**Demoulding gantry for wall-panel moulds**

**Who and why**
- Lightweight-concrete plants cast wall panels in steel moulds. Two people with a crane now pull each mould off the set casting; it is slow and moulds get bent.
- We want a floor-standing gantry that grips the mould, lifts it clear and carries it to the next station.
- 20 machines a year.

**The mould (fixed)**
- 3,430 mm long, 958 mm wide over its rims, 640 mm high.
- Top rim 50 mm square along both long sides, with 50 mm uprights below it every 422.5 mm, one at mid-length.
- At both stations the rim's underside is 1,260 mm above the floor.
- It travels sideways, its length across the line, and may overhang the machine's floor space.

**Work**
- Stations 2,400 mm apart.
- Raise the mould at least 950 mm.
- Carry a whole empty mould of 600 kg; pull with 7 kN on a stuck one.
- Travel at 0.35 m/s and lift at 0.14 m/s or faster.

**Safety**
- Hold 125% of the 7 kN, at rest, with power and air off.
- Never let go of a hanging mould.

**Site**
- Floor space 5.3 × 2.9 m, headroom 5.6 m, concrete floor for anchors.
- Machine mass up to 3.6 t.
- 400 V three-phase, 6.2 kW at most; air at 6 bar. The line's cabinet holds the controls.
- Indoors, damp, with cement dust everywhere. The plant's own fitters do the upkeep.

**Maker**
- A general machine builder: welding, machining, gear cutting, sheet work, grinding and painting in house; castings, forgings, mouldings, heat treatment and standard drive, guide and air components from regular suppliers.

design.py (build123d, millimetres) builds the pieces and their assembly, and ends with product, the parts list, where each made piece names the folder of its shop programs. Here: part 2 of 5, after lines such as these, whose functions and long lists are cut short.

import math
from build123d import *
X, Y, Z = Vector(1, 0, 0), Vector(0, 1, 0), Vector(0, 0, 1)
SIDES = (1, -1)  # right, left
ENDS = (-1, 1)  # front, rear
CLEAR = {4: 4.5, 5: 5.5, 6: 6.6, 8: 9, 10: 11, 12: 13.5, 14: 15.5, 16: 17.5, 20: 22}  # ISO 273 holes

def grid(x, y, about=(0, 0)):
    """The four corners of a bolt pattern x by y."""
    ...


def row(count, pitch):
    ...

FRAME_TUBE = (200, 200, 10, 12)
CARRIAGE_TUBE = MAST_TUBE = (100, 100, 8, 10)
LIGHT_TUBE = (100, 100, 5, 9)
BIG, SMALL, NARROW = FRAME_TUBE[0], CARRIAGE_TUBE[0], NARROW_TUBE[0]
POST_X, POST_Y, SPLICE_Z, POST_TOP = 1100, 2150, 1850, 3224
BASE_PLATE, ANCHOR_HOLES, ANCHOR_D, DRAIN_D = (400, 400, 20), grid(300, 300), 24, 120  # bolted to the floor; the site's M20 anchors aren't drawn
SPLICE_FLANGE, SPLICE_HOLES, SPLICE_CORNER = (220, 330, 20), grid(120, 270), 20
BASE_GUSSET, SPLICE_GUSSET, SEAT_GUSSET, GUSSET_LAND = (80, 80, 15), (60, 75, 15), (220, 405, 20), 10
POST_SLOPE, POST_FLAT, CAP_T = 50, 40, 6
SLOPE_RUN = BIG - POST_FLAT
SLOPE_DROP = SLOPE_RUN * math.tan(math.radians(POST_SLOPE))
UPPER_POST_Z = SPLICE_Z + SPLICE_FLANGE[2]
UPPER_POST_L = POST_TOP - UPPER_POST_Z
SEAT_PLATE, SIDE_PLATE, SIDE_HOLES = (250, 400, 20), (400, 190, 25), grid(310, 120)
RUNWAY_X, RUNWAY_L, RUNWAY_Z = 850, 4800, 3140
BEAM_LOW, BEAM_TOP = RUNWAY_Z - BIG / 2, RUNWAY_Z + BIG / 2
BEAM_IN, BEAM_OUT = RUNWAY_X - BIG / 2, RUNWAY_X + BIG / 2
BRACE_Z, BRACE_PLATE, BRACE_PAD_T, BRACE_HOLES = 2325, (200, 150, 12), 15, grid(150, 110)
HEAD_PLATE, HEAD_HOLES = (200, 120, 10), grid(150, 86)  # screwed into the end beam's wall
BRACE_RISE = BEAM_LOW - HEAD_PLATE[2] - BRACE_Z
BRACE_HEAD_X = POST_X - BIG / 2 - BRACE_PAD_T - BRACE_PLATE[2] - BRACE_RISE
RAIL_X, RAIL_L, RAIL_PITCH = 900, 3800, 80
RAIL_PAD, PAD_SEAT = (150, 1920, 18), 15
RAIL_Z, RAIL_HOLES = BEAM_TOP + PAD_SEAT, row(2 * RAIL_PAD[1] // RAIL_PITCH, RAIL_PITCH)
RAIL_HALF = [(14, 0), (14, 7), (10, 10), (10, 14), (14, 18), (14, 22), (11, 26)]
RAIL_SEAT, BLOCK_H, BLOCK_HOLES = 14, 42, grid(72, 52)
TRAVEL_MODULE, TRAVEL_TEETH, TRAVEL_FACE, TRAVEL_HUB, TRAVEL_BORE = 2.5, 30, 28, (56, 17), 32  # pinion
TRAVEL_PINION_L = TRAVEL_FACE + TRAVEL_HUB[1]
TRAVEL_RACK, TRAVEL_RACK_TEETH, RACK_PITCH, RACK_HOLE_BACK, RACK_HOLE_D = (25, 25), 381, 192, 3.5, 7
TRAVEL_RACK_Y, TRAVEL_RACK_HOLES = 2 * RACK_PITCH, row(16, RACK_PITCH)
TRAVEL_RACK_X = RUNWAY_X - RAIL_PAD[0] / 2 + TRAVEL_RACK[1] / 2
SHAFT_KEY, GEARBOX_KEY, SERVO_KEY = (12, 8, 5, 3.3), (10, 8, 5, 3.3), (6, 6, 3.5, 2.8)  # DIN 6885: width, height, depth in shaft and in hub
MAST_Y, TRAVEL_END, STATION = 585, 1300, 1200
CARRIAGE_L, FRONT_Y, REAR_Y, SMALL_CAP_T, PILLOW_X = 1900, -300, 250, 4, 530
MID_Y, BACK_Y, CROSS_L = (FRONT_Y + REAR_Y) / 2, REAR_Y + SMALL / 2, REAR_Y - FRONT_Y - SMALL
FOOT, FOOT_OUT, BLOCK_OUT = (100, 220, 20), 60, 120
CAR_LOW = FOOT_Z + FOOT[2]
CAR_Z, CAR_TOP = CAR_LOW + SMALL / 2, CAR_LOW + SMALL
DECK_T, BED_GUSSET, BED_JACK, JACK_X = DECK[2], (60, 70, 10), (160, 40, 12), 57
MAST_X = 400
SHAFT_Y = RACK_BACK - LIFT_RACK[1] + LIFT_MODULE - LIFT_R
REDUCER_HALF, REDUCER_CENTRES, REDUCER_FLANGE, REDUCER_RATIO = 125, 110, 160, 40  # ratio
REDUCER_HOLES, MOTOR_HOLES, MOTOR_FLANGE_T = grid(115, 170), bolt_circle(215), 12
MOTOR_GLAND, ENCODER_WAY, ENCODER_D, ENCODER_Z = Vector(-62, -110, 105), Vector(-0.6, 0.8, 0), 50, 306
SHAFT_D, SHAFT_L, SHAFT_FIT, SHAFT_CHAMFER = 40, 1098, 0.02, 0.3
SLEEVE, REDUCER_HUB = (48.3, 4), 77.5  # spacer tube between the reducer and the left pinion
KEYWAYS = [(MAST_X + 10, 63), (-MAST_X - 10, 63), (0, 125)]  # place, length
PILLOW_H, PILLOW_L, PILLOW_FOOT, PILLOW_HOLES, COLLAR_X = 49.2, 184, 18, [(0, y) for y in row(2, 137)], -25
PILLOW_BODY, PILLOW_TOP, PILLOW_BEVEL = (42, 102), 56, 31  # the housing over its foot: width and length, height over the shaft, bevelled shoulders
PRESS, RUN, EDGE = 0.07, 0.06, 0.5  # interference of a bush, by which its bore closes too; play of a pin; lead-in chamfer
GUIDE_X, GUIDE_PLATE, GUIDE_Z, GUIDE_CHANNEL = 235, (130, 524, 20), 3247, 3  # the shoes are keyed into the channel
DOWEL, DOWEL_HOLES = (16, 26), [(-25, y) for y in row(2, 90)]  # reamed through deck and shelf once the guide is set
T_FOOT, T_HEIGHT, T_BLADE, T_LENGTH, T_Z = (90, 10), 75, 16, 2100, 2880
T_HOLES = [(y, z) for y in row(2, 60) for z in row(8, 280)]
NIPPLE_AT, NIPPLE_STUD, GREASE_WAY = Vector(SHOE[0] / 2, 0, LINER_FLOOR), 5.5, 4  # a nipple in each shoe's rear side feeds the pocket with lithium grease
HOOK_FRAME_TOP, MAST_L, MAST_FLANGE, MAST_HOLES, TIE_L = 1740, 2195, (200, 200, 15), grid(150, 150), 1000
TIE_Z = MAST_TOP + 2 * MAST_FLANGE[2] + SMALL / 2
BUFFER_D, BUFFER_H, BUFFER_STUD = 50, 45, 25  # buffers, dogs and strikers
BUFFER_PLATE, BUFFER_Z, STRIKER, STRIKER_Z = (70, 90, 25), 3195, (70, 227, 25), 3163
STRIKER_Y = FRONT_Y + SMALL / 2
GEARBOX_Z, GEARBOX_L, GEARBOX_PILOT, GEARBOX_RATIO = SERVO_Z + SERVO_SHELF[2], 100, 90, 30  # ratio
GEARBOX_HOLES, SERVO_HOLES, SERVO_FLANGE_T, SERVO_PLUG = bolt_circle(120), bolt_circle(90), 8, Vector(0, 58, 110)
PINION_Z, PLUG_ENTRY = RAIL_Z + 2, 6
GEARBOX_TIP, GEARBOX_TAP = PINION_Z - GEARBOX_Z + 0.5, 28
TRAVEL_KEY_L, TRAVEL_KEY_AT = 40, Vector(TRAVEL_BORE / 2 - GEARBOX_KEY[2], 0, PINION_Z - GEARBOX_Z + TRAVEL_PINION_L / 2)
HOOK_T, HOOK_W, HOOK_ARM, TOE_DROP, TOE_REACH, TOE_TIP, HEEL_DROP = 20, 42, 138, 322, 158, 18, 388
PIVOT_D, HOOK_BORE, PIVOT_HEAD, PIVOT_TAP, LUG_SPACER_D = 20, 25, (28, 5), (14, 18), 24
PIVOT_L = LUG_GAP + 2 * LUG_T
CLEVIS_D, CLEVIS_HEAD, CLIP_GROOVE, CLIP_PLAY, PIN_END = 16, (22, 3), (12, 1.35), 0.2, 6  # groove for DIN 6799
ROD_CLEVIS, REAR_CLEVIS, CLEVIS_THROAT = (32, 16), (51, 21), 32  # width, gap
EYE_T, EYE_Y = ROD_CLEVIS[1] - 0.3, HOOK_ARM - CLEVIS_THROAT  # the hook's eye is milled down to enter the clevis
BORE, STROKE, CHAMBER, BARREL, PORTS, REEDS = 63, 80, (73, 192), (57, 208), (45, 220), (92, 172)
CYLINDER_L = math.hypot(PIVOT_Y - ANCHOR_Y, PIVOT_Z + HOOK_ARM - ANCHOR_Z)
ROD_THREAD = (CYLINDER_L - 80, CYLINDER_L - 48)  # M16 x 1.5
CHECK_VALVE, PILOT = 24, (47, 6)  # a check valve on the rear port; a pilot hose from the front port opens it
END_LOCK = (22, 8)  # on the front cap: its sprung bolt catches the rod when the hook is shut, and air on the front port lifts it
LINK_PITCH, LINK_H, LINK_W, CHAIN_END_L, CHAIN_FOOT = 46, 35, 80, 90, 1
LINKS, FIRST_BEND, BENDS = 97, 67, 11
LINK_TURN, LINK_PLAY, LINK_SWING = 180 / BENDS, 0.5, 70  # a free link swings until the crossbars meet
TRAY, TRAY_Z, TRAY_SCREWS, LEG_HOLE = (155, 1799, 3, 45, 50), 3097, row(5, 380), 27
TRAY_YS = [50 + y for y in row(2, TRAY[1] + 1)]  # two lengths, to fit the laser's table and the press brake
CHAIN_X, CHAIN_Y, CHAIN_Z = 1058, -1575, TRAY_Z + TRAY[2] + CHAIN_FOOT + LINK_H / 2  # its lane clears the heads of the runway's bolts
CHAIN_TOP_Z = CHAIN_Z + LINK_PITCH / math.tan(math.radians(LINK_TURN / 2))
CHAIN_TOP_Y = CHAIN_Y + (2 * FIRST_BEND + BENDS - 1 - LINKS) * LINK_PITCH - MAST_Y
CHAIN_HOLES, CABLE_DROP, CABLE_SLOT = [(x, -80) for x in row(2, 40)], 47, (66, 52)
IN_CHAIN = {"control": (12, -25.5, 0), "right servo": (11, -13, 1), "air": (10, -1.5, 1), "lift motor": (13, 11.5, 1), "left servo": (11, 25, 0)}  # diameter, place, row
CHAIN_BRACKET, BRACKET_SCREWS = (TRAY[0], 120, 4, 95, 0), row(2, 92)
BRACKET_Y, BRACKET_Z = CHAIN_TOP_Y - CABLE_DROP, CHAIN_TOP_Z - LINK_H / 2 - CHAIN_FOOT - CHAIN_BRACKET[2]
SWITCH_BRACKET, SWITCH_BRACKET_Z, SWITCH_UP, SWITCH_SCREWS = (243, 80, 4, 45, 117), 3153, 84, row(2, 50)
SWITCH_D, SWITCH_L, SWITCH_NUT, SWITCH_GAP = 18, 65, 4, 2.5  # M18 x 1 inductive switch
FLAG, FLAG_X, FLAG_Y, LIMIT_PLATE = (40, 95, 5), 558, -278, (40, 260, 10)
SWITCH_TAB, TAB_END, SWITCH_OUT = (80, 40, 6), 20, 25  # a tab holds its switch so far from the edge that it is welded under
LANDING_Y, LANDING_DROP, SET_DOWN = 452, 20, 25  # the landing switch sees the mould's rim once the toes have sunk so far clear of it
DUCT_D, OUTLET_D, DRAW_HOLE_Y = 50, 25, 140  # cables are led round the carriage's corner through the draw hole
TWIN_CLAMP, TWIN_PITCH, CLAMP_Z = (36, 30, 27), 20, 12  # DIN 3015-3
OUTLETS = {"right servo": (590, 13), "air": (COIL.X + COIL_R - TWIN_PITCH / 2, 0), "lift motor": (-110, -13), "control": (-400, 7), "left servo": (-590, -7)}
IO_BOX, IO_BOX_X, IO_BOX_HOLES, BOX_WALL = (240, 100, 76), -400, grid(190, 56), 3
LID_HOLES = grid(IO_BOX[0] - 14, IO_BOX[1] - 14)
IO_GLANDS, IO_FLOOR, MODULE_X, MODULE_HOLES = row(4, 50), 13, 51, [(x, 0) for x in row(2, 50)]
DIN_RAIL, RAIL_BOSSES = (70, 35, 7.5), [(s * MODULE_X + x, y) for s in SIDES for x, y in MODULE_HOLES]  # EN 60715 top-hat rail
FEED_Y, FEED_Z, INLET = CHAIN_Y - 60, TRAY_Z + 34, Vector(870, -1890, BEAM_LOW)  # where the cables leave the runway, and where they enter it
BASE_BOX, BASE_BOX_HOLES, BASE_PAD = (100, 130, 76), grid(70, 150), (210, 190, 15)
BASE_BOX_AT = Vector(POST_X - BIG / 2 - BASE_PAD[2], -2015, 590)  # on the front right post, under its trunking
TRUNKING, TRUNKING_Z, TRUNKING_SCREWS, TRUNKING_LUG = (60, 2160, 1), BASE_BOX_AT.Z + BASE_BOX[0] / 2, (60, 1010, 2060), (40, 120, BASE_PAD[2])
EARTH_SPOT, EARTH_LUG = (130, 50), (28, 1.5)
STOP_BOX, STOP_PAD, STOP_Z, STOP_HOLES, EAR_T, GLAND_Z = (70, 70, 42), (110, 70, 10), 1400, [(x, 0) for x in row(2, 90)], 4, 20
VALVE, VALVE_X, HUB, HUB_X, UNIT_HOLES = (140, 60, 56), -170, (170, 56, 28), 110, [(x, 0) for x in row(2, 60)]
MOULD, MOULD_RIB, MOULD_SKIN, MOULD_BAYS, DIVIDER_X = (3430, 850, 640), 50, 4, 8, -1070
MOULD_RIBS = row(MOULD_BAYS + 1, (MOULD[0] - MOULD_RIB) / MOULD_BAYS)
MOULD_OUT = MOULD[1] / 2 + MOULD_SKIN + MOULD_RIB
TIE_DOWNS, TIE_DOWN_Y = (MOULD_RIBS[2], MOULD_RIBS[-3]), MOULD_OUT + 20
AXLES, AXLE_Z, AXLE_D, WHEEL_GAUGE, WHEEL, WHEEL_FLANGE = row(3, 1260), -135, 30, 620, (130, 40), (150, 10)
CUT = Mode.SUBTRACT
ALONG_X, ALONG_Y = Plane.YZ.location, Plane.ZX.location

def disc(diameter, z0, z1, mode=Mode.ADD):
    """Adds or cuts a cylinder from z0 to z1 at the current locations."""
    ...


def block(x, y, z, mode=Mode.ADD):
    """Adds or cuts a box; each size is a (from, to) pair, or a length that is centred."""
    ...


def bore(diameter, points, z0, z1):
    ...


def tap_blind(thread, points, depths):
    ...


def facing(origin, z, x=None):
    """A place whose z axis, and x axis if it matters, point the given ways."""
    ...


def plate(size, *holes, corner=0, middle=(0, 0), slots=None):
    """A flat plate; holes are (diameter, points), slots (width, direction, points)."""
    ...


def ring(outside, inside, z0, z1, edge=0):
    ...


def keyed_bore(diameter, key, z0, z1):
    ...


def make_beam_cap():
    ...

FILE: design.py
def hook_outline():
    """About its pivot, +x outward; the toe points inward, under the mould's rim."""
    half = HOOK_W / 2
    with BuildSketch() as outline:
        Polygon((half, HOOK_ARM), (-half, HOOK_ARM), (-half, -TOE_DROP), (-TOE_REACH, -TOE_DROP),
                (-TOE_REACH, -TOE_DROP - TOE_TIP), (half, -HEEL_DROP), align=None)
        for corner, radius in (((-half, -TOE_DROP), 25), ((half, -HEEL_DROP), 30), ((-TOE_REACH, -TOE_DROP), 3)):
            fillet(outline.vertices().sort_by_distance((*corner, 0))[0], radius)
        with Locations((0, HOOK_ARM)):
            Circle(half)
    return outline.sketch


def make_hook():
    relief = (HOOK_T - EYE_T) / 2
    with BuildPart() as piece:
        extrude(hook_outline(), HOOK_T, dir=Z)
        for z in (0, HOOK_T - relief):
            block(HOOK_W, (EYE_Y, HOOK_ARM + HOOK_W), (z, z + relief), CUT)
        bore(HOOK_BORE, [(0, 0)], 0, HOOK_T)
        bore(CLEVIS_D, [(0, HOOK_ARM)], 0, HOOK_T)
    return piece.part


def make_hook_bush():
    return ring(HOOK_BORE + PRESS, PIVOT_D + PRESS, 0, HOOK_T, edge=EDGE)


def make_pivot_pin():
    with BuildPart() as piece:
        disc(PIVOT_HEAD[0], -PIVOT_HEAD[1], 0)
        disc(PIVOT_D - RUN, 0, PIVOT_L)
        chamfer(piece.edges().group_by(Axis.Z)[-1] + piece.edges().group_by(Axis.Z)[0], 1)
        tap_blind(6, [facing((0, 0, PIVOT_L), -Z)], PIVOT_TAP)
    return piece.part


def clipped_pin(width):
    """A headed pin through a clevis of this width, with a groove for its clip."""
    with BuildPart() as piece:
        disc(CLEVIS_HEAD[0], -CLEVIS_HEAD[1], 0)
        disc(CLEVIS_D - RUN, 0, width + PIN_END)
        chamfer(piece.edges().group_by(Axis.Z)[-1] + piece.edges().group_by(Axis.Z)[0], 1)
        add(ring(CLEVIS_D, CLIP_GROOVE[0], width + CLIP_PLAY, width + CLIP_PLAY + CLIP_GROOVE[1]), mode=CUT)
    return piece.part


def make_clevis_pin():
    return clipped_pin(ROD_CLEVIS[0])


def make_anchor_pin():
    return clipped_pin(REAR_CLEVIS[0])


# ---------------------------------------------------------------- bought guides and bearings, to catalogue sizes

def rail_section(play=0):
    with BuildSketch(Plane.XZ) as section:
        Polygon(*RAIL_HALF, *[(-x, z) for x, z in reversed(RAIL_HALF)], align=None)
        if play:
            offset(amount=play, kind=Kind.INTERSECTION)
    return section.sketch


def make_travel_rail():
    spots = [(0, y) for y in RAIL_HOLES]
    with BuildPart() as piece:
        extrude(rail_section(), RAIL_L / 2, both=True)
        bore(CLEAR[8], spots, 0, RAIL_SEAT)
        bore(14, spots, RAIL_SEAT, BLOCK_H)
    return piece.part


def make_travel_block():
    with BuildPart() as piece:
        with BuildSketch(Plane.XZ):
            Polygon((-30, 6), (30, 6), (30, 20), (45, 26), (45, BLOCK_H), (-45, BLOCK_H), (-45, 26), (-30, 20), align=None)
        extrude(amount=35, both=True)
        block(59, 98, (6.5, BLOCK_H - 1))  # ball returns, seals and scrapers
        with Locations(facing((0, 49, 34), Y)):
            disc(7, 0, 10)  # grease nipple
        extrude(rail_section(0.04), 50, both=True, mode=CUT)
        bore(10, BLOCK_HOLES, 18, BLOCK_H)
    return piece.part


def make_guide_rail():
    """Its foot lies on x = 0, its blade points along +x."""
    half = [(0, T_FOOT[0] / 2), (T_FOOT[1] - 2, T_FOOT[0] / 2), (T_FOOT[1], T_FOOT[0] / 2 - 5), (T_FOOT[1], 9), (T_FOOT[1] + 4, 5),
            (30, 5), (33, T_BLADE / 2), (T_HEIGHT - 1, T_BLADE / 2), (T_HEIGHT, T_BLADE / 2 - 1)]
    with BuildPart() as piece:
        with BuildSketch():
            Polygon(*[(x, -y) for x, y in half], *reversed(half), align=None)
        extrude(amount=T_LENGTH / 2, both=True)
        bore(CLEAR[8], [facing((0, y, z), X) for y, z in T_HOLES], 0, T_FOOT[1])
    return piece.part


def make_pillow_block():
    width, length = PILLOW_BODY
    with BuildPart() as piece:
        with BuildSketch(Plane.YZ) as side:
            with Locations((0, -PILLOW_H)):
                Rectangle(length, PILLOW_H + PILLOW_TOP, align=(Align.CENTER, Align.MIN))
                Rectangle(PILLOW_L, PILLOW_FOOT, align=(Align.CENTER, Align.MIN))
            chamfer(side.vertices().group_by(Axis.Y)[-1], PILLOW_BEVEL)
            fillet(side.vertices().group_by(Axis.Y)[1].sort_by(Axis.X)[1:3], 3)
        extrude(amount=width / 2, both=True)
        block(54, PILLOW_L, (-PILLOW_H, 7 - PILLOW_H))  # sole
        with BuildSketch(Plane.XY.offset(-PILLOW_H)):
            with Locations(*PILLOW_HOLES):
                SlotOverall(22, 17, rotation=90)
        extrude(amount=PILLOW_FOOT, mode=CUT)
        with Locations(ALONG_X):
            disc(53.1, -width / 2, width / 2, CUT)
            for s in SIDES:
                disc(78, s * 11, s * width / 2, CUT)
    return piece.part


def make_pillow_insert():
    with BuildPart() as piece:
        with Locations(ALONG_X):
            disc(53, -30.2, 19)
            for s in SIDES:
                disc(76, s * 11.2, s * 15)  # flingers
            disc(SHAFT_D, -31, 19, CUT)
        bore(8, [(COLLAR_X, 0)], 0, 30)
    return piece.part


def key(length, section=SHAFT_KEY):
    with BuildPart() as piece:
        with BuildSketch():
            SlotOverall(length - 0.2, section[0])
        extrude(amount=section[1])
    return piece.part


def make_travel_key():
    return key(TRAVEL_KEY_L, GEARBOX_KEY)


def make_pinion_key():
    return key(KEYWAYS[0][1])


def make_reducer_key():
    return key(KEYWAYS[2][1])


def make_buffer():
    with BuildPart() as piece:
        disc(BUFFER_D, 0, BUFFER_H)
        fillet(piece.edges().group_by(Axis.Z)[-1], 4)
        disc(10, -BUFFER_STUD, 0)
    return piece.part


# ---------------------------------------------------------------- worm reducer, about its output axis

WORM = Pos(0, -REDUCER_CENTRES)


def make_reducer_housing():
    top, front, back = REDUCER_HALF, -165, 127
    with BuildPart() as piece:
        block(104, (front + 10, back - 10), 2 * top - 16)
        for y in ((front, front + 14), (back - 14, back)):  # mounting pads
            for e in ENDS:
                block(144, y, (e * 68, e * top))
        for y in ((front, -60), (60, back)):
            for e in ENDS:
                block(144, y, (e * (top - 22), e * top))
        for y in (front + 36, back - 36):  # side pads
            for e in ENDS:
                block(140, (y - 13, y + 13), (e * 70, e * (top - 20)))
        with Locations(*[(0, 0, z) for z in row(6, 21)]):  # cooling fins
            block(132, (front + 2, -85), 7)
        block(8, (front + 2, front + 12), 140)
        with Locations(ALONG_X):
            disc(190, -64, 64)
            with PolarLocations(108, 4, 45):
                Box(50, 8, 128)
            with PolarLocations(102, 12, 15):
                Box(22, 5, 122)
        with Locations(WORM):
            disc(108, top - 20, REDUCER_FLANGE)
            with Locations((0, 0, REDUCER_FLANGE - 24)):
                Cone(54, 95, 16)
            disc(250, REDUCER_FLANGE - 16, REDUCER_FLANGE)
            disc(180.1, REDUCER_FLANGE - 5, REDUCER_FLANGE, CUT)
            bore(12, MOTOR_HOLES, REDUCER_FLANGE - 20, REDUCER_FLANGE)
            disc(68, -112, 112, CUT)
            disc(42, 112, REDUCER_FLANGE, CUT)
        with Locations(ALONG_X):
            disc(186, -30, 30, CUT)
            disc(130, -64, 64, CUT)
        with Locations((0, 30)):
            disc(22, top - 10, top + 4)  # breather
        bore(12, REDUCER_HOLES, -top, 22 - top)
        for y in (front, back - 14):
            bore(14, [facing((x, y, z), Y) for x, z in grid(120, 170)], 0, 14)
    return piece.part


def make_reducer_cover():
    with BuildPart() as piece:
        disc(130, 38, 64)
        disc(170, 64, 70)
        disc(112, 70, 74)
        with PolarLocations(73, 8, 22.5):
            disc(14, 70, 76)  # screw heads
        with PolarLocations(69, 8):
            block(30, 5, (70, 73))  # ribs
        disc(95, 38, 56, CUT)
        disc(85, 56, 74, CUT)
    return piece.part


def make_wheel_bearing():
    return ring(95, 60.06, 38, 56, edge=1)  # 6012


def make_wheel_seal():
    """Shaft seal 60 x 85 x 10, drawn as moulded: its rim and its lip are squeezed when fitted."""
    with BuildPart() as piece:
        with BuildSketch(Plane.XZ):
            Polygon((42.65, 63), (42.65, 73), (31, 73), (31, 69), (28.7, 65.5), (30.5, 64), (33, 64), (33, 70.5), (40, 70.5), (40, 63), align=None)
        revolve()
    return piece.part


def make_worm_bearing():
    return ring(68, 40.06, 93, 112, edge=1)  # 32008


def make_worm_wheel():
    with BuildPart() as piece:
        disc(60, -REDUCER_HUB, REDUCER_HUB)
        disc(74, -37.9, 37.9)
        disc(180, -20, 20)
        Torus(REDUCER_CENTRES, 24.3, mode=CUT)
        keyed_bore(SHAFT_D, SHAFT_KEY, -REDUCER_HUB, REDUCER_HUB)
    return piece.part


def make_worm():
    with BuildPart() as piece:
        disc(40, -111, REDUCER_FLANGE - 8)
        disc(48, -92.9, 92.9)
        keyed_bore(28, (8, 7, 4, 3.3), REDUCER_FLANGE - 60, REDUCER_FLANGE)
    return piece.part


# ---------------------------------------------------------------- brake motor, on its flange face

def make_motor_frame():
    with BuildPart() as piece:
        disc(180, -4, 0)
        disc(250, 0, MOTOR_FLANGE_T)
        disc(172, 0, 36)
        disc(165, 0, 240)
        disc(150, 215, 240, CUT)
        with PolarLocations(86, 32):
            block(14, 4, (36, 236))  # fins
        with PolarLocations(92, 4):
            block(22, 18, (0, 36))  # lugs of the end shield
        with PolarLocations(103, 8, 22.5):
            block(38, 5, (0, MOTOR_FLANGE_T + 9))  # ribs of the flange
        block(84, (-128, -75), (62, 150))  # terminal box with its ribs, lid and glands
        with Locations(*[(x, 0) for x in row(5, 16)]):
            block(4, (-128, -90), (59, 153))
        with Locations(*[(0, 0, z) for z in row(3, 16)]):
            block(30, (-143, -138), (104, 108))
        block(92, (-138, -128), (58, 154))
        block(44, (-141, -138), (82, 130))
        with Locations(*[facing((x, -138, z), -Y) for x, z in grid(74, 78, (0, 106))]):
            disc(8, 0, 3)
        with Locations(facing((0, MOTOR_GLAND.Y, MOTOR_GLAND.Z), X)):
            disc(26, MOTOR_GLAND.X, -MOTOR_GLAND.X)
        disc(155, 20, 197, CUT)
        disc(62, 4, 213, CUT)
        disc(32, -4, 215, CUT)
        bore(14.5, MOTOR_HOLES, 0, MOTOR_FLANGE_T)
    return piece.part


def make_motor_stator():
    with BuildPart() as piece:
        disc(155, 46, 171)
        disc(140, 24, 193)  # end windings
        disc(97, 24, 193, CUT)
    return piece.part


def make_motor_bearing():
    return ring(62, 30.06, 0, 16, edge=1)  # 6206


def make_motor_rotor():
    with BuildPart() as piece:
        disc(28, -60, 0)
        block((0, 17), 8, (-55, -10))  # key
        disc(30, 0, 286)
        disc(36, 20.1, 196.9)
        disc(96, 46, 171)
        disc(150, 266, 269)  # fan
        with PolarLocations(48, 7):
            block(54, 3, (269, 286))
        disc(12, 286, 316)
    return piece.part


def make_motor_brake():
    return ring(146, 30.5, 215, 261, edge=2)


def make_motor_encoder():
    with BuildPart() as piece:
        disc(ENCODER_D, 292, 328)
        disc(12.2, 292, 318, CUT)
    return piece.part


def make_motor_cowl():
    with BuildPart() as piece:
        with BuildSketch(Plane.XZ):
            Polygon((93, 228), (95, 228), (95, 254), (98, 257), (98, 262), (95, 265), (95, 296), (68, 330), (0, 330),
                    (0, 328), (67, 328), (93, 295), align=None)
        revolve()
        with PolarLocations(94, 32, 180 / 32):
            block(8, 6, (228, 240), CUT)  # notches between the fins
        with PolarLocations(94, 9, 60, 150):
            block(8, 18, (268, 292), CUT)  # air inlets
        bore(12, [facing(Z * ENCODER_Z, ENCODER_WAY)], 0, 100)
    return piece.part


# ---------------------------------------------------------------- planetary gearbox and servo, on their flange faces

def make_gearbox_case():
    with BuildPart() as piece:
        disc(GEARBOX_PILOT, -4, 0)
        disc(92, 0, GEARBOX_L - 36)
        for z, height, width in ((0, 16, 105), (GEARBOX_L - 36, 36, 94)):
            with BuildSketch(Plane.XY.offset(z)):
                RectangleRounded(width, width, 10)
            extrude(amount=height)
        disc(70.1, GEARBOX_L - 4, GEARBOX_L, CUT)
        disc(76, 16, 60, CUT)
        disc(36.1, 60, GEARBOX_L, CUT)
        disc(40.06, -4, 16, CUT)
        bore(8, GEARBOX_HOLES, 0, 16)
        bore(5, SERVO_HOLES, GEARBOX_L - 15, GEARBOX_L)
    return piece.part


def make_gearbox_output():
    shoulder = PINION_Z - GEARBOX_Z + TRAVEL_PINION_L
    with BuildPart() as piece:
        disc(TRAVEL_BORE - SHAFT_FIT, GEARBOX_TIP, shoulder)
        with BuildSketch(Plane.YZ.offset(TRAVEL_KEY_AT.X)):
            with Locations((0, TRAVEL_KEY_AT.Z)):
                SlotOverall(TRAVEL_KEY_L, GEARBOX_KEY[0], rotation=90)
        extrude(amount=GEARBOX_KEY[2], mode=CUT)
        disc(40, shoulder, 17)
        disc(74, 16.1, 50)  # planet carrier
        disc(12, GEARBOX_TIP, GEARBOX_TIP + GEARBOX_TAP, CUT)
    return piece.part


def make_gearbox_input():
    with BuildPart() as piece:
        disc(48, 50.5, 59.9)
        disc(36, 59, GEARBOX_L - 6)
        keyed_bore(19, SERVO_KEY, GEARBOX_L - 35, GEARBOX_L)
    return piece.part


def make_servo_case():
    with BuildPart() as piece:
        with BuildSketch():
            RectangleRounded(80, 80, 5)
        extrude(amount=SERVO_FLANGE_T)
        for z0, z1, width in ((0, 146, 78), (146, 150, 75), (150, 212, 80)):  # frame, seam and the cap over brake and encoder
            with BuildSketch(Plane.XY.offset(z0)) as outline:
                Rectangle(width, width)
                chamfer(outline.vertices(), 15)
                with Locations(*SERVO_HOLES):
                    Circle(6, mode=CUT)
            extrude(amount=z1 - z0)
        with Locations(*[(s * 40, y) for s in SIDES for y in row(5, 9)]):
            block(5, 3, (16, 204), CUT)  # cooling grooves
        with BuildSketch(Plane.XZ):
            Polygon((34, 212), (50, 204), (50, 212), align=None)
        revolve(mode=CUT)
        disc(70, -3, 0)
        block(24, (36, SERVO_PLUG.Y + 12), (SERVO_PLUG.Z + 14, SERVO_PLUG.Z + 36))  # M23 hybrid plug
        with Locations((0, SERVO_PLUG.Y)):
            disc(23, SERVO_PLUG.Z, SERVO_PLUG.Z + 14)
            disc(11.2, SERVO_PLUG.Z, SERVO_PLUG.Z + PLUG_ENTRY, CUT)
        disc(70, 14, 138, CUT)
        disc(66, 150, 208, CUT)
        disc(20.06, -3, 150, CUT)
        bore(CLEAR[5], SERVO_HOLES, 0, SERVO_FLANGE_T)
    return piece.part


def make_servo_stator():
    return ring(70, 43, 20, 132)


def make_servo_brake():
    return ring(66, 20.5, 150, 182, edge=1)


def make_servo_encoder():
    return ring(44, 9.2, 188, 208)


def make_servo_rotor():
    with BuildPart() as piece:
        disc(19, -35, 0)
        block((0, 12), SERVO_KEY[0], (-33, -8))
        disc(20, -3, 182)
        disc(26, 14.1, 137.9)
        disc(42, 28, 124)
        disc(9, 182, 204)
    return piece.part


# ---------------------------------------------------------------- cylinder, from its rear pin along +z; the ports face +x

def make_cylinder_barrel():
    rods = grid(56.5, 56.5)
    with BuildPart() as piece:
        with BuildSketch(Plane.YZ):  # rear clevis
            Circle(17)
            Rectangle(34, 22, align=(Align.CENTER, Align.MIN))
        extrude(amount=REAR_CLEVIS[0] / 2, both=True)
        block(REAR_CLEVIS[1], 40, (-20, 21), CUT)
        for z0, z1, width in ((21, 32, 72), (32, BARREL[0], 75), (BARREL[1], 233, 75)):
            with BuildSketch(Plane.XY.offset(z0)):
                RectangleRounded(width, width, 8)
            extrude(amount=z1 - z0)
        for spigot in zip(BARREL, CHAMBER):
            disc(BORE, *spigot)
        disc(45, 233, 253)
        with Locations(*rods):
            disc(8, *BARREL)
            disc(13, 233, 240)
        disc(20.06, CHAMBER[1], 253, CUT)
        with Locations(*[facing((37, 0, z), X) for z in PORTS]):
            disc(18, 0, 16)  # G3/8 push-in flow controls
        with Locations(facing((37, 0, PORTS[0]), X)):
            disc(CHECK_VALVE, 0, 14)  # pilot-operated check valve
        with Locations(facing((-37, 0, PORTS[1]), -X)):
            disc(END_LOCK[0], 0, END_LOCK[1])  # housing of the end lock
        bore(CLEVIS_D, [ALONG_X], -REAR_CLEVIS[0], REAR_CLEVIS[0])
    return piece.part


def make_cylinder_tube():
    return ring(BORE + 6, BORE, *BARREL)


def make_cylinder_rod():
    eye = CYLINDER_L
    with BuildPart() as piece:
        disc(BORE - 0.1, CHAMBER[0] + STROKE, CHAMBER[1])
        disc(20, CHAMBER[1], ROD_THREAD[0])
        disc(16, *ROD_THREAD)
        with BuildSketch(Plane.XY.offset(eye - 72)):
            RegularPolygon(12, 6, major_radius=False)  # M16 x 1.5 lock nut
        extrude(amount=8)
    return piece.part


def make_rod_clevis():
    eye, (width, gap) = CYLINDER_L, ROD_CLEVIS
    with BuildPart() as piece:
        block(width, width, (eye - 44, eye + 19))
        chamfer(piece.edges().filter_by(Axis.X).group_by(Axis.Z)[-1], 8)
        disc(26, eye - 64, eye - 44)
        disc(16, eye - 64, eye - CLEVIS_THROAT, CUT)
        block(gap, width, (eye - CLEVIS_THROAT, eye + 20), CUT)
        bore(CLEVIS_D, [facing((0, 0, eye), X)], -width, width)
    return piece.part


def make_reed_switch():
    with BuildPart() as piece:
        block((BORE / 2 + 2, BORE / 2 + 11), 12, 26)
        disc(BORE + 6, -13, 13, CUT)
    return piece.part


# ---------------------------------------------------------------- energy chain; a link runs along +y from its eyes to its pins

def cheeks(y, toward, pinned):
    """Adds a pair of round-ended side plates at y, running 27 toward +y or -y: the inner pair has pins, the outer eyes."""
    out = LINK_W / 2
    for s in SIDES:
        span = (s * (out - 8), s * (out - 4.3)) if pinned else (s * (out - 4), s * out)
        block(span, (y, y + toward * 27), LINK_H)
        with Locations(facing((0, y, 0), X)):
            disc(LINK_H, *span)
            disc(12, span[0], s * out) if pinned else disc(12.3, *span, CUT)


def make_chain_link():
    with BuildPart() as piece:
        cheeks(0, 1, False)
        cheeks(LINK_PITCH, -1, True)
        with Locations((0, LINK_PITCH / 2)):
            block(LINK_W, 8, LINK_H)
            block(LINK_W - 16, 20, LINK_H)
            block(LINK_W - 16, 20, LINK_H - 10, CUT)
    return piece.part


def chain_end(pinned):
    under = -LINK_H / 2 - CHAIN_FOOT
    with BuildPart() as piece:
        cheeks(0, -1, pinned)
        for s in SIDES:  # the fixed end's sides are low, so that the cables can turn off over them
            block((s * (LINK_W / 2 - 8), s * LINK_W / 2), (-27 if pinned else -CHAIN_END_L, -19), (under, LINK_H / 2))
            block((s * (LINK_W / 2 - 8), s * LINK_W / 2), (-CHAIN_END_L, -19), (under, under + 6))
        block(LINK_W, (-CHAIN_END_L, 20 - CHAIN_END_L), (under, under + 6))
        bore(CLEAR[6], CHAIN_HOLES, under, 0)
    return piece.part


def make_fixed_chain_end():
    return chain_end(True)


def make_moving_chain_end():
    return chain_end(False)


def make_cable_clamp():
    """Strain relief between the crossbars of the first and the last link, drawn as squeezed."""
    with BuildPart() as piece:
        block(LINK_W - 16, 20, LINK_H - 10)
        for diameter, across, _ in IN_CHAIN.values():
            bore(diameter, [facing((across, 0, 0), Y)], -10, 10)
    return piece.part


# ---------------------------------------------------------------- switches, boxes and valve, on their mounting faces

def make_proximity_switch():
    """Its sensing face is at z = 0."""
    with BuildPart() as piece:
        disc(SWITCH_D, 10 - SWITCH_L, 0)
        disc(12, -SWITCH_L, 0)  # M12 plug
    return piece.part


def make_io_box():
    length, width, depth = IO_BOX
    with BuildPart() as piece:
        with BuildSketch():
            RectangleRounded(length, width, 6)
        extrude(amount=depth)
        with BuildSketch(Plane.XY.offset(BOX_WALL)):
            Rectangle(length - 2 * BOX_WALL, width - 2 * BOX_WALL)
            with Locations(*LID_HOLES):
                Rectangle(12, 12, mode=CUT)
        extrude(amount=depth, mode=CUT)
        with Locations(*[facing((x, width / 2, depth / 2), Y) for x in IO_GLANDS]):
            disc(20, 0, 18)
            disc(10.2, -BOX_WALL, 18, CUT)
        with Locations(*RAIL_BOSSES):
            disc(12, BOX_WALL, IO_FLOOR)
            disc(4, BOX_WALL, IO_FLOOR, CUT)
        bore(4, LID_HOLES, depth - 12, depth)
        bore(CLEAR[5], IO_BOX_HOLES, 0, BOX_WALL)
        bore(OUTLET_D + 9, [(0, -OUTLETS["control"][1])], 0, BOX_WALL)
    return piece.part


def make_io_lid():
    return plate((*IO_BOX[:2], BOX_WALL), (CLEAR[4], LID_HOLES), corner=6)


def make_mounting_rail():
    length, width, height = DIN_RAIL
    with BuildPart() as piece:
        block(length, width - 8, (0, height))
        block(length, width, (height - 1, height))
        block(length, width - 10, (1, height), CUT)
        bore(CLEAR[4], MODULE_HOLES, 0, 1)
    return piece.part


def clip_arms():
    """Two spring arms whose barbs catch under the lips of the top-hat rail."""
    edge, lip = DIN_RAIL[1] / 2, DIN_RAIL[2] - 1
    with BuildSketch(Plane.YZ) as arms:
        Polygon((edge, 24), (edge, lip), (edge - 0.6, lip), (edge + 0.4, lip - 3), (edge + 1.5, lip - 3), (edge + 1.5, 24), align=None)
        mirror(about=Plane.YZ)
    return arms.sketch


def make_io_module():
    with BuildPart() as piece:
        block(66, 33, (DIN_RAIL[2], 24))
        block(66, (-32, 20), (22, 48))
        with Locations(*[(x, 0) for x in row(4, 15)]):
            block(12, (20, 24), (22, 36))  # plugs
        extrude(clip_arms(), 12, both=True)
    return piece.part


def make_terminal_strip():
    with BuildPart() as piece:
        block(66, 33, (DIN_RAIL[2], 24))
        block(66, 44, (22, 30))
        with Locations(*[(x, 0) for x in row(10, 6.2)]):
            block(5.6, (-32, 24), (22, 45))
        extrude(clip_arms(), 12, both=True)
    return piece.part


def make_base_connector():
    """+x up, toward the trunking."""
    height, width, depth = BASE_BOX
    with BuildPart() as piece:
        add(plate((height, width + 40, EAR_T), (CLEAR[6], BASE_BOX_HOLES), corner=6))
        block(height, width, (0, depth))
        with Locations(*[facing((-height / 2, y, depth / 2 + z), -X) for y in row(3, 42) for z in row(2, 36)]):  # five sockets and the air coupling
            disc(28, 0, 16)
            disc(22, 4, 16, CUT)
        block((height / 2 - PLUG_ENTRY, height / 2), TRUNKING[0] - 4, (2, TRUNKING[0] - 2), CUT)
    return piece.part


def make_trunking():
    """+x up, from its lower end."""
    side, length, wall = TRUNKING
    with BuildPart() as piece:
        block((0, length), side, (0, side - wall))
        block((0, length), side - 2 * wall, (wall, side), CUT)
        bore(CLEAR[6], [(x, 0) for x in TRUNKING_SCREWS], 0, wall)
        with Locations(facing((STOP_Z - TRUNKING_Z, -side / 2, STOP_PAD[2] + GLAND_Z - BASE_PAD[2]), -Y)):  # bush for the stop button's lead
            disc(14, -wall - 1, 2)
            disc(7, -wall - 1, 2, CUT)
    return piece.part


def make_trunking_lid():
    side, length, wall = TRUNKING
    with BuildPart() as piece:
        block((0, length), side + 2 * wall, (side - 10, side))
        block((0, length), side, (0, side - wall), CUT)
    return piece.part


def make_twin_clamp():
    width, length, height = TWIN_CLAMP
    with BuildPart() as piece:
        add(plate(TWIN_CLAMP, (CLEAR[6], [(0, 0)]), corner=3))
        bore(IN_CHAIN["air"][0], [facing((x, 0, CLAMP_Z), Y) for x in row(2, TWIN_PITCH)], -length, length)
    return piece.part


def make_beam_plug():
    """Its ribs are drawn as moulded, and are squeezed in the tube."""
    inside = SMALL - 2 * CARRIAGE_TUBE[2]
    with BuildPart() as piece:
        add(make_beam_cap())
        with BuildSketch():
            RectangleRounded(inside + 0.08, inside + 0.08, 3)
            Rectangle(inside - 5, inside - 5, mode=CUT)
        extrude(amount=-14)
    return piece.part


def make_earth_lug():
    length, thickness = EARTH_LUG
    with BuildPart() as piece:
        disc(16, 0, thickness)
        block((0, length), 8, (0, thickness))
        with Locations(facing((0, 0, 4.5), X)):
            disc(8, length / 2, length)
        disc(WASHER[8][0], 0, thickness, CUT)
    return piece.part


def make_stop_button():
    with BuildPart() as piece:
        add(plate((*STOP_PAD[:2], EAR_T), (CLEAR[5], STOP_HOLES), corner=6))
        block(*STOP_BOX[:2], (0, STOP_BOX[2]))
        disc(22, STOP_BOX[2], STOP_BOX[2] + 10)
        disc(40, STOP_BOX[2] + 10, STOP_BOX[2] + 20)
        fillet(piece.edges().group_by(Axis.Z)[-1], 5)
    return piece.part

def make_cable_gland():
    with BuildPart() as piece:
        with BuildSketch():
            RegularPolygon(7.5, 6, major_radius=False)
        extrude(amount=12)
        disc(13, 12, 18)
        disc(6.2, 0, 18, CUT)
    return piece.part


def make_valve_set():
    length, width, depth = VALVE
    with BuildPart() as piece:
        block(length, width, (0, depth - 8))  # manifold
        with Locations(*[(0, y) for y in row(2, 36)]):  # dump valve, hook valve
            block(44, 18, (0, depth + 8))
            block(length - 30, 14, (0, depth))
        with Locations((53, -18), *[(x, 18) for x in row(2, 106)]):
            block(30, 18, (0, depth + 8))  # solenoids
        bore(CLEAR[5], UNIT_HOLES, 0, depth)
        bore(10, UNIT_HOLES, EAR_T, depth)
    return piece.part


def make_sensor_hub():
    with BuildPart() as piece:
        add(plate(HUB, (CLEAR[5], UNIT_HOLES), corner=5))
        bore(10, UNIT_HOLES, EAR_T, HUB[2])
    return piece.part


def grommet(hole, wall):
    with BuildPart() as piece:
        disc(hole + 7, 0, 2.5)
        disc(hole, -wall, 0)
        disc(hole + 1.4, -wall - 2, -wall)
        disc(hole - 6, -wall - 2, 3, CUT)
    return piece.part


def make_runway_grommet():
    return grommet(DUCT_D, FRAME_TUBE[2])


def make_duct_grommet():
    return grommet(DUCT_D, CARRIAGE_TUBE[2])


def make_outlet_grommet():
    return grommet(OUTLET_D, CARRIAGE_TUBE[2])


def make_hose_grommet():
    return grommet(DUCT_D, LIGHT_TUBE[2])


# ---------------------------------------------------------------- the mould, about the middle of its floor

def ribbed_wall(length, ribs):
    """A skin on z = 0 with a frame and ribs of square tube on it; y is its height."""
    height, face = MOULD[2], MOULD_SKIN + MOULD_RIB
    with BuildPart() as piece:
        block(length, (0, height), (0, face))
        for a, b in zip(ribs, ribs[1:]):
            block((a + MOULD_RIB / 2, b - MOULD_RIB / 2), (MOULD_RIB, height - MOULD_RIB), (MOULD_SKIN, face), CUT)
        chamfer(piece.edges().group_by(Axis.Z)[-1], 4)
        with Locations(*[Pos(s * (length - MOULD_RIB) / 2, (height + e * (height - MOULD_RIB)) / 2, face) * Rot(0, 0, 45 * s * e) for s in SIDES for e in ENDS]):
            Box(1.5 * MOULD_RIB, 2, 3, mode=CUT)  # mitres
    return piece.part


CORNER_BOLTS = (70, MOULD[2] - 70)


def make_mould_side():
    face = MOULD_SKIN + MOULD_RIB
    with BuildPart() as piece:
        add(ribbed_wall(MOULD[0], MOULD_RIBS))
        for s in SIDES:
            with Locations(*[(s * (MOULD[0] / 2 + 10), y) for y in CORNER_BOLTS]):
                block((-s * 52, s * 26), 52, (face, face + 16))  # corner lugs
                disc(17, face, face + 16, CUT)
        for x in TIE_DOWNS:
            block((x - 21, x + 21), (150, 164), (face, face + 42))
            bore(17, [facing((x, 150, TIE_DOWN_Y - MOULD[1] / 2), Y)], 0, 14)
    return piece.part


def make_mould_end():
    face = MOULD_SKIN + MOULD_RIB
    with BuildPart() as piece:
        add(ribbed_wall(MOULD[1], row(3, (MOULD[1] - MOULD_RIB) / 2)))
        with Locations(*[facing((0, y, face + 10), s * X, Z) for s in SIDES for y in CORNER_BOLTS]):
            block((-12, 10), 22, (MOULD[1] / 2 - 44, MOULD[1] / 2 - 22))  # corner bolts with their nuts
            disc(16, MOULD[1] / 2 - 30, MOULD_OUT + 44)
            disc(28, MOULD_OUT + 16, MOULD_OUT + 30)
    return piece.part


def make_mould_divider():
    return plate((MOULD[1], MOULD[2] - 10, 6), middle=(0, MOULD[2] / 2 - 5))


def make_mould_base():
    length, width = MOULD[0], 2 * MOULD_OUT
    with BuildPart() as piece:
        block(length, width, (-10, 0))
        block(length - 70, width - 70, (-100, 0))  # channel frame, open outward
        block(length, width, (-100, -93))
        for s in SIDES:
            block(length, (s * (width / 2 - 41), s * (width / 2 - 35)), (-100, 0))
        block(length - 82, width - 82, (-100, -5), CUT)
        for x in AXLES:
            block((x - 25, x + 25), width - 80, (-55, -5))  # bearer, with a hanger and a stub axle at each end
            for e in ENDS:
                block((x - 25, x + 25), (e * (WHEEL_GAUGE / 2 - 50), e * (WHEEL_GAUGE / 2 - 30)), (AXLE_Z - 25, -55))
                with Locations(facing((x, e * WHEEL_GAUGE / 2, AXLE_Z), e * Y)):
                    disc(AXLE_D, -30, WHEEL[1] / 2)
    return piece.part


def make_mould_wheel():
    with BuildPart() as piece:
        disc(WHEEL[0], -WHEEL[1] / 2, WHEEL[1] / 2)
        disc(WHEEL_FLANGE[0], -WHEEL[1] / 2 - WHEEL_FLANGE[1], -WHEEL[1] / 2)
        disc(AXLE_D, -WHEEL[1], WHEEL[1], CUT)
    return piece.part


def make_tie_down():
    with BuildPart() as piece:
        disc(16, -30, 205)
        disc(28, 164, 178)
        with Locations(facing((0, 0, -32), -Y)):
            disc(26, -10, TIE_DOWN_Y - MOULD_OUT + 35)
    return piece.part


# ---------------------------------------------------------------- standard fasteners

CAP_HEAD = {4: (7, 3), 5: (8.5, 4), 6: (10, 5), 8: (13, 6), 10: (16, 8), 12: (18, 10)}  # diameter, key
BUTTON_HEAD = {5: (9.5, 3), 6: (10.5, 4)}
HEXAGON = {6: (10, 4, 5.2), 8: (13, 5.3, 6.8), 10: (16, 6.4, 8.4), 12: (18, 7.5, 10.8), 14: (21, 8.8, 12.8), 16: (24, 10, 14.8), 20: (30, 12.5, 18)}  # flats, head, nut
WASHER = {8: (8.4, 16, 1.6), 10: (10.5, 20, 2), 12: (13, 24, 2.5), 14: (15, 28, 2.5), 16: (17, 30, 3), 20: (21, 37, 3)}
LOCK_WASHER = {4: (4.3, 7, 0.5, 0.1), 5: (5.3, 9, 0.6, 0.2), 6: (6.4, 10, 0.7, 0.25), 8: (8.4, 13, 0.8, 0.5), 12: (13, 18, 1.1, 1.05)}  # Schnorr S, drawn flat, and its grams


def make_cap_screw(d, length):
    with BuildPart() as piece:
        disc(d, -length, 0)
        disc(CAP_HEAD[d][0], 0, d)
        with BuildSketch(Plane.XY.offset(d)):
            RegularPolygon(CAP_HEAD[d][1] / 2, 6, major_radius=False)
        extrude(amount=-0.55 * d, mode=CUT)
    return piece.part


def make_button_screw(d, length):
    with BuildPart() as piece:
        disc(BUTTON_HEAD[d][0], 0, 0.55 * d)
        fillet(piece.edges().group_by(Axis.Z)[-1], 0.4 * d)
        disc(d, -length, 0)
        with BuildSketch(Plane.XY.offset(0.55 * d)):
            RegularPolygon(BUTTON_HEAD[d][1] / 2, 6, major_radius=False)
        extrude(amount=-0.35 * d, mode=CUT)
    return piece.part


def make_bolt(d, length):
    with BuildPart() as piece:
        with BuildSketch():
            RegularPolygon(HEXAGON[d][0] / 2, 6, major_radius=False)
        extrude(amount=HEXAGON[d][1])
        disc(d, -length, 0)
    return piece.part


def make_nut(d, flats=None, height=None):
    with BuildPart() as piece:
        with BuildSketch():
            RegularPolygon((flats or HEXAGON[d][0]) / 2, 6, major_radius=False)
            Circle(d / 2, mode=CUT)
        extrude(amount=height or HEXAGON[d][2])
    return piece.part


def make_lock_nut(d):
    flats, _, height = HEXAGON[d]
    with BuildPart() as piece:
        add(make_nut(d))
        add(ring(0.88 * flats, d, height, height + 0.3 * d))
    return piece.part


def make_washer(d):
    return ring(WASHER[d][1], WASHER[d][0], 0, WASHER[d][2])


def make_lock_washer(d):
    return ring(LOCK_WASHER[d][1], LOCK_WASHER[d][0], 0, LOCK_WASHER[d][2])


def make_set_screw(d, length):
    with BuildPart() as piece:
        disc(d, -length, 0)
        with BuildSketch():
            RegularPolygon(d / 4, 6, major_radius=False)
        extrude(amount=-d / 2, mode=CUT)
    return piece.part


def make_dowel():
    with BuildPart() as piece:
        disc(DOWEL[0], 0, DOWEL[1])
        chamfer(piece.edges().filter_by(GeomType.CIRCLE), 1)
    return piece.part


def make_grease_nipple():
    with BuildPart() as piece:
        with BuildSketch():
            RegularPolygon(3.5, 6, major_radius=False)
        extrude(amount=3)
        disc(6, -NIPPLE_STUD, 0)
        disc(4.8, 3, 6.5)
        disc(6.5, 6.5, 10)
        chamfer(piece.edges().group_by(Axis.Z)[-1], 1.2)
        disc(2.5, -NIPPLE_STUD, 10, CUT)
    return piece.part


def make_pin_clip():
    with BuildPart() as piece:
        add(ring(23, CLIP_GROOVE[0], 0, 1.3))
        block((0, 12), 10.2, (0, 1.3), CUT)
    return piece.part


# ---------------------------------------------------------------- where the copies stand

def rib(corner, out, up, size):
    """A gusset that stands in a corner, centred on its thickness."""
    normal = out.cross(up)
    return facing(Vector(corner) - normal * size[2] / 2, normal, out)


def within(frames, *places):
    return [frame * place for frame in frames for place in places]


def pattern(frames, points, z, under=False):
    """Fasteners at the points of each frame, seated at z; under: they go in from below."""
    return within(frames, *[facing((*point, z), -Z if under else Z, X) for point in points])


def handed(x, y, z, thickness):
    """A flat plate on the right of the carriage, and the same plate turned over on the left."""
    return [CAR * Pos(x, y, z), CAR * Pos(-x, y, z + thickness) * Rot(0, 180, 0)]


def upright(x, y, z, thickness):
    """A plate that stands across the carriage from x outward, on both sides."""
    return [CAR * Pos(x, y, z) * ALONG_X, CAR * Pos(-x - thickness, y, z) * ALONG_X]


def both(x, y, z, turn=Location()):
    return [CAR * Pos(s * x, y, z) * turn for s in SIDES]


def link_bend(pin, shift=0):
    """The angle at a pin of the energy chain, with its bend rolled on by so many links."""
    return LINK_TURN if 0 <= pin - shift - FIRST_BEND < BENDS else 0


def chain_links():
    places = [Pos(CHAIN_X, CHAIN_Y, CHAIN_Z)]
    for pin in range(1, LINKS):
        places.append(places[-1] * Pos(0, LINK_PITCH) * Rot(link_bend(pin), 0, 0))
    return [Plane(place).location for place in places]


CAR = Pos(0, MAST_Y)
FRONTWARD = Plane.XZ.location
CORNERS = [(s, e) for e in ENDS for s in SIDES]
POSTS = [facing((s * POST_X, e * POST_Y, 0), Z, s * X) for s, e in CORNERS]  # +x outward
AT = {}

AT["Base plate"] = POSTS
AT["Lower post"] = within(POSTS, Pos(0, 0, (BASE_PLATE[2] + SPLICE_Z - SPLICE_FLANGE[2]) / 2))
AT["Base gusset"] = within(POSTS, *[rib(way * BIG / 2 + Z * BASE_PLATE[2], way, Z, BASE_GUSSET) for way in (X, Y, -X, -Y)])
AT["Splice flange"] = within(POSTS, Pos(0, 0, SPLICE_Z - SPLICE_FLANGE[2]), Pos(0, 0, SPLICE_Z))
AT["Splice gusset"] = within(POSTS, *[rib((0, e * BIG / 2, SPLICE_Z + up * SPLICE_FLANGE[2]), e * Y, up * Z, SPLICE_GUSSET) for up in ENDS for e in ENDS])
AT["Splice bolt"] = pattern(POSTS, SPLICE_HOLES, UPPER_POST_Z)
AT["Splice washer"] = pattern(POSTS, SPLICE_HOLES, SPLICE_Z - SPLICE_FLANGE[2], under=True)
AT["Splice nut"] = within(AT["Splice washer"], Pos(0, 0, WASHER[16][2]))
AT["Upper post"] = within(POSTS, Pos(0, 0, UPPER_POST_Z + UPPER_POST_L / 2))
AT["Post cap"] = within(POSTS, Pos(POST_FLAT / 2, 0, POST_TOP - SLOPE_DROP / 2) * Rot(0, POST_SLOPE, 0))
AT["Post top strip"] = within(POSTS, Pos(-SLOPE_RUN / 2, 0, POST_TOP))
AT["Seat plate"] = within(POSTS, Pos(-(BIG + SEAT_PLATE[0]) / 2, 0, BEAM_LOW - SEAT_PLATE[2]))
AT["Seat gusset"] = within(POSTS, rib((-BIG / 2, 0, BEAM_LOW - SEAT_PLATE[2]), -X, -Z, SEAT_GUSSET))
AT["Side plate"] = within(POSTS, Pos(-BIG / 2 - SIDE_PLATE[2], 0, BEAM_LOW + SIDE_PLATE[1] / 2) * ALONG_X)
AT["Runway pad"] = within(AT["Side plate"], Pos(0, 0, -SIDE_PLATE[2]))
AT["Runway bolt"] = pattern(AT["Side plate"], SIDE_HOLES, SIDE_PLATE[2])
BRACE_FOOT = Vector(-BIG / 2 - BRACE_PAD_T - BRACE_PLATE[2], 0, BRACE_Z)
AT["Brace head"] = within(POSTS, facing((BRACE_HEAD_X - POST_X, 0, BEAM_LOW), -Z, X))
AT["Head bolt"] = pattern(AT["Brace head"], HEAD_HOLES, HEAD_PLATE[2])
AT["Brace pad"] = within(POSTS, facing((-BIG / 2, 0, BRACE_Z), -X, Z))
AT["Knee brace"] = within(POSTS, facing(BRACE_FOOT + (Z - X) * BRACE_RISE / 2, Z - X, -Y))
AT["Brace plate"] = within(POSTS, facing(BRACE_FOOT + X * BRACE_PLATE[2], -X, Z))
AT["Brace bolt"] = pattern(AT["Brace plate"], BRACE_HOLES, BRACE_PLATE[2])
AT["Stop button pad"] = [POSTS[0] * facing((-BIG / 2, 40, STOP_Z), -X, Z)]
AT["Stop button"] = within(AT["Stop button pad"], Pos(0, 0, STOP_PAD[2]))
AT["Cable gland"] = within(AT["Stop button"], facing((0, STOP_BOX[1] / 2, GLAND_Z), Y))
CONNECTOR = facing(BASE_BOX_AT, -X, Z)
AT["Base connector"], AT["Connector pad"] = [CONNECTOR], [CONNECTOR * Pos(0, 0, -BASE_PAD[2])]
AT["Connector screw"] = pattern([CONNECTOR], BASE_BOX_HOLES, EAR_T)
AT["Earth lug"] = [CONNECTOR * facing((*EARTH_SPOT, 0), Z, -X)]
AT["Earth screw"] = within(AT["Earth lug"], Pos(0, 0, EARTH_LUG[1]))
AT["Trunking"] = AT["Trunking lid"] = [CONNECTOR * Pos(BASE_BOX[0] / 2, 0)]
AT["Trunking lug"] = pattern(AT["Trunking"], [(x, 0) for x in TRUNKING_SCREWS[1:]], -TRUNKING_LUG[2])
AT["Trunking screw"] = pattern(AT["Trunking"], [(x, 0) for x in TRUNKING_SCREWS], TRUNKING[2])

AT["Right runway"], AT["Left runway"] = ([Pos(s * RUNWAY_X, 0, RUNWAY_Z) * ALONG_Y] for s in SIDES)
AT["Runway cap"] = [facing((s * RUNWAY_X, e * (RUNWAY_L / 2 - CAP_T), RUNWAY_Z), e * Y, X) for s, e in CORNERS]
AT["End beam"] = [Pos(0, e * POST_Y, RUNWAY_Z) * ALONG_X for e in ENDS]
AT["Rail pad"] = [facing((s * RUNWAY_X, y, BEAM_TOP), Z, s * X) for s in SIDES for y in row(2, RAIL_PAD[1])]
AT["Travel rail"] = [Pos(s * RAIL_X, 0, RAIL_Z) for s in SIDES]
AT["Rail screw"] = pattern(AT["Travel rail"], [(0, y) for y in RAIL_HOLES], RAIL_SEAT)
AT["Travel rack"] = [facing((s * TRAVEL_RACK_X, TRAVEL_RACK_Y, RAIL_Z + TRAVEL_RACK[0] / 2), -s * Y, Z) for s in SIDES]
AT["Travel rack screw"] = within(AT["Travel rack"], *[facing((TRAVEL_RACK[0] / 2, -RACK_HOLE_BACK, z), X) for z in TRAVEL_RACK_HOLES])
BUFFER_REACH = TRAVEL_END + STRIKER[2] / 2 + BUFFER_H + BUFFER_PLATE[2]
AT["Buffer plate"] = [facing((s * RUNWAY_X - (BIG + BUFFER_PLATE[0]) / 2, STRIKER_Y + STRIKER[2] / 2 + e * BUFFER_REACH, BUFFER_Z), -e * Y, e * X) for s, e in CORNERS]
AT["Travel buffer"] = within(AT["Buffer plate"], Pos(0, 0, BUFFER_PLATE[2]))
AT["Switch bracket"] = [facing((BEAM_IN, e * STATION + FLAG_Y, SWITCH_BRACKET_Z), Z, -X) for e in ENDS]
AT["Runway grommet"] = [facing(INLET, -Z), facing((BEAM_OUT, FEED_Y, FEED_Z), X)]
CAM_X, CAM_Y = BEAM_IN - STRIKER[0] - SWITCH_OUT, STRIKER_Y + STRIKER[2] / 2
TAB_Z = BUFFER_Z + BUFFER_D / 2 - BUFFER_PLATE[1] - SWITCH_TAB[2]
AT["Switch tab"] = [*[Pos(CAM_X, CAM_Y + e * (BUFFER_REACH - BUFFER_PLATE[2] / 2), TAB_Z) for e in ENDS],
                    CAR * Pos(MAST_X - SMALL / 2 - SWITCH_OUT, LANDING_Y, HOOK_FRAME_TOP - SMALL - SWITCH_TAB[2])]
AT["Overtravel switch"] = within(AT["Switch tab"][:2], Pos(0, 0, STRIKER_Z - SWITCH_GAP - TAB_Z))
AT["Landing switch"] = pattern(AT["Switch tab"][2:], [(0, 0)], -LANDING_DROP, under=True)
AT["Tab nut"] = within(AT["Switch tab"], Pos(0, 0, SWITCH_TAB[2]), Pos(0, 0, -SWITCH_NUT))

AT["Chain tray"] = [Pos(BEAM_OUT, y, TRAY_Z) for y in TRAY_YS]
AT["Chain bracket"] = [CAR * Pos(BEAM_OUT, BRACKET_Y, BRACKET_Z)]
AT["Bracket screw"] = (within(AT["Chain tray"], *[facing((TRAY[2], y, -LEG_HOLE), X) for y in TRAY_SCREWS])
                       + within(AT["Chain bracket"], *[facing((CHAIN_BRACKET[2], y, CAR_Z - BRACKET_Z), X) for y in BRACKET_SCREWS])
                       + within(AT["Switch bracket"], *[facing((SWITCH_BRACKET[2], y, -LEG_HOLE), X) for y in SWITCH_SCREWS]))
AT["Chain link"] = chain_links()
AT["Cable clamp"] = within([AT["Chain link"][0], AT["Chain link"][-1]], Pos(0, LINK_PITCH / 2))
AT["Fixed chain end"], AT["Moving chain end"] = AT["Chain link"][:1], [CAR * Pos(CHAIN_X, CHAIN_TOP_Y, CHAIN_TOP_Z)]
CHAIN_SEATS = within(AT["Fixed chain end"] + AT["Moving chain end"], Pos(0, 0, -LINK_H / 2 - CHAIN_FOOT))
AT["Chain screw"] = pattern(CHAIN_SEATS, CHAIN_HOLES, 6)
AT["Chain nut"] = pattern(CHAIN_SEATS[:1], CHAIN_HOLES, -TRAY[2], under=True) + pattern(CHAIN_SEATS[1:], CHAIN_HOLES, -CHAIN_BRACKET[2], under=True)

BEAM_Y = dict(zip(ENDS, (FRONT_Y, REAR_Y)))
AT["Travel block"] = [CAR * facing((s * RAIL_X, BEAM_Y[e] + e * BLOCK_OUT, RAIL_Z), Z, e * X) for s, e in CORNERS]
AT["Carriage foot"] = within(AT["Travel block"], Pos(0, 0, BLOCK_H))
AT["Block screw"] = pattern(AT["Carriage foot"], BLOCK_HOLES, FOOT[2])
AT["Foot gusset"] = within(AT["Carriage foot"], rib((0, SMALL / 2 - BLOCK_OUT, FOOT[2]), Y, Z, BASE_GUSSET))
AT["Front beam"], AT["Rear beam"] = ([CAR * Pos(0, y, CAR_Z) * ALONG_X] for y in (FRONT_Y, REAR_Y))
AT["Beam cap"] = [CAR * facing((s * (length / 2 - SMALL_CAP_T), y, z), s * X, Y)
                  for length, y, z in ((CARRIAGE_L, FRONT_Y, CAR_Z), (TIE_L, 0, TIE_Z)) for s in SIDES]
AT["Beam plug"] = [CAR * facing((s * (CARRIAGE_L / 2 - SMALL_CAP_T), REAR_Y, CAR_Z), s * X, Y) for s in SIDES]
AT["Duct member"] = both(RAIL_X, MID_Y, CAR_Z, ALONG_Y)[:1]
AT["Cross member"] = both(PILLOW_X, MID_Y, CAR_Z, ALONG_Y) + both(RAIL_X, MID_Y, CAR_Z, ALONG_Y)[1:]
AT["Top deck"] = handed(GUIDE_X, 0, CAR_TOP, DECK_T)
AT["Under deck"] = handed(GUIDE_X, 0, CAR_LOW - DECK_T, DECK_T)
AT["Centre deck"], AT["Drive bed"], AT["Slide plate"] = ([CAR * Pos(0, SHAFT_Y, CAR_TOP + k * DECK_T)] for k in range(3))
AT["Bed gusset"] = [CAR * rib((0, FRONT_Y - SMALL / 2, CAR_TOP + DECK_T), -Y, -Z, BED_GUSSET)]
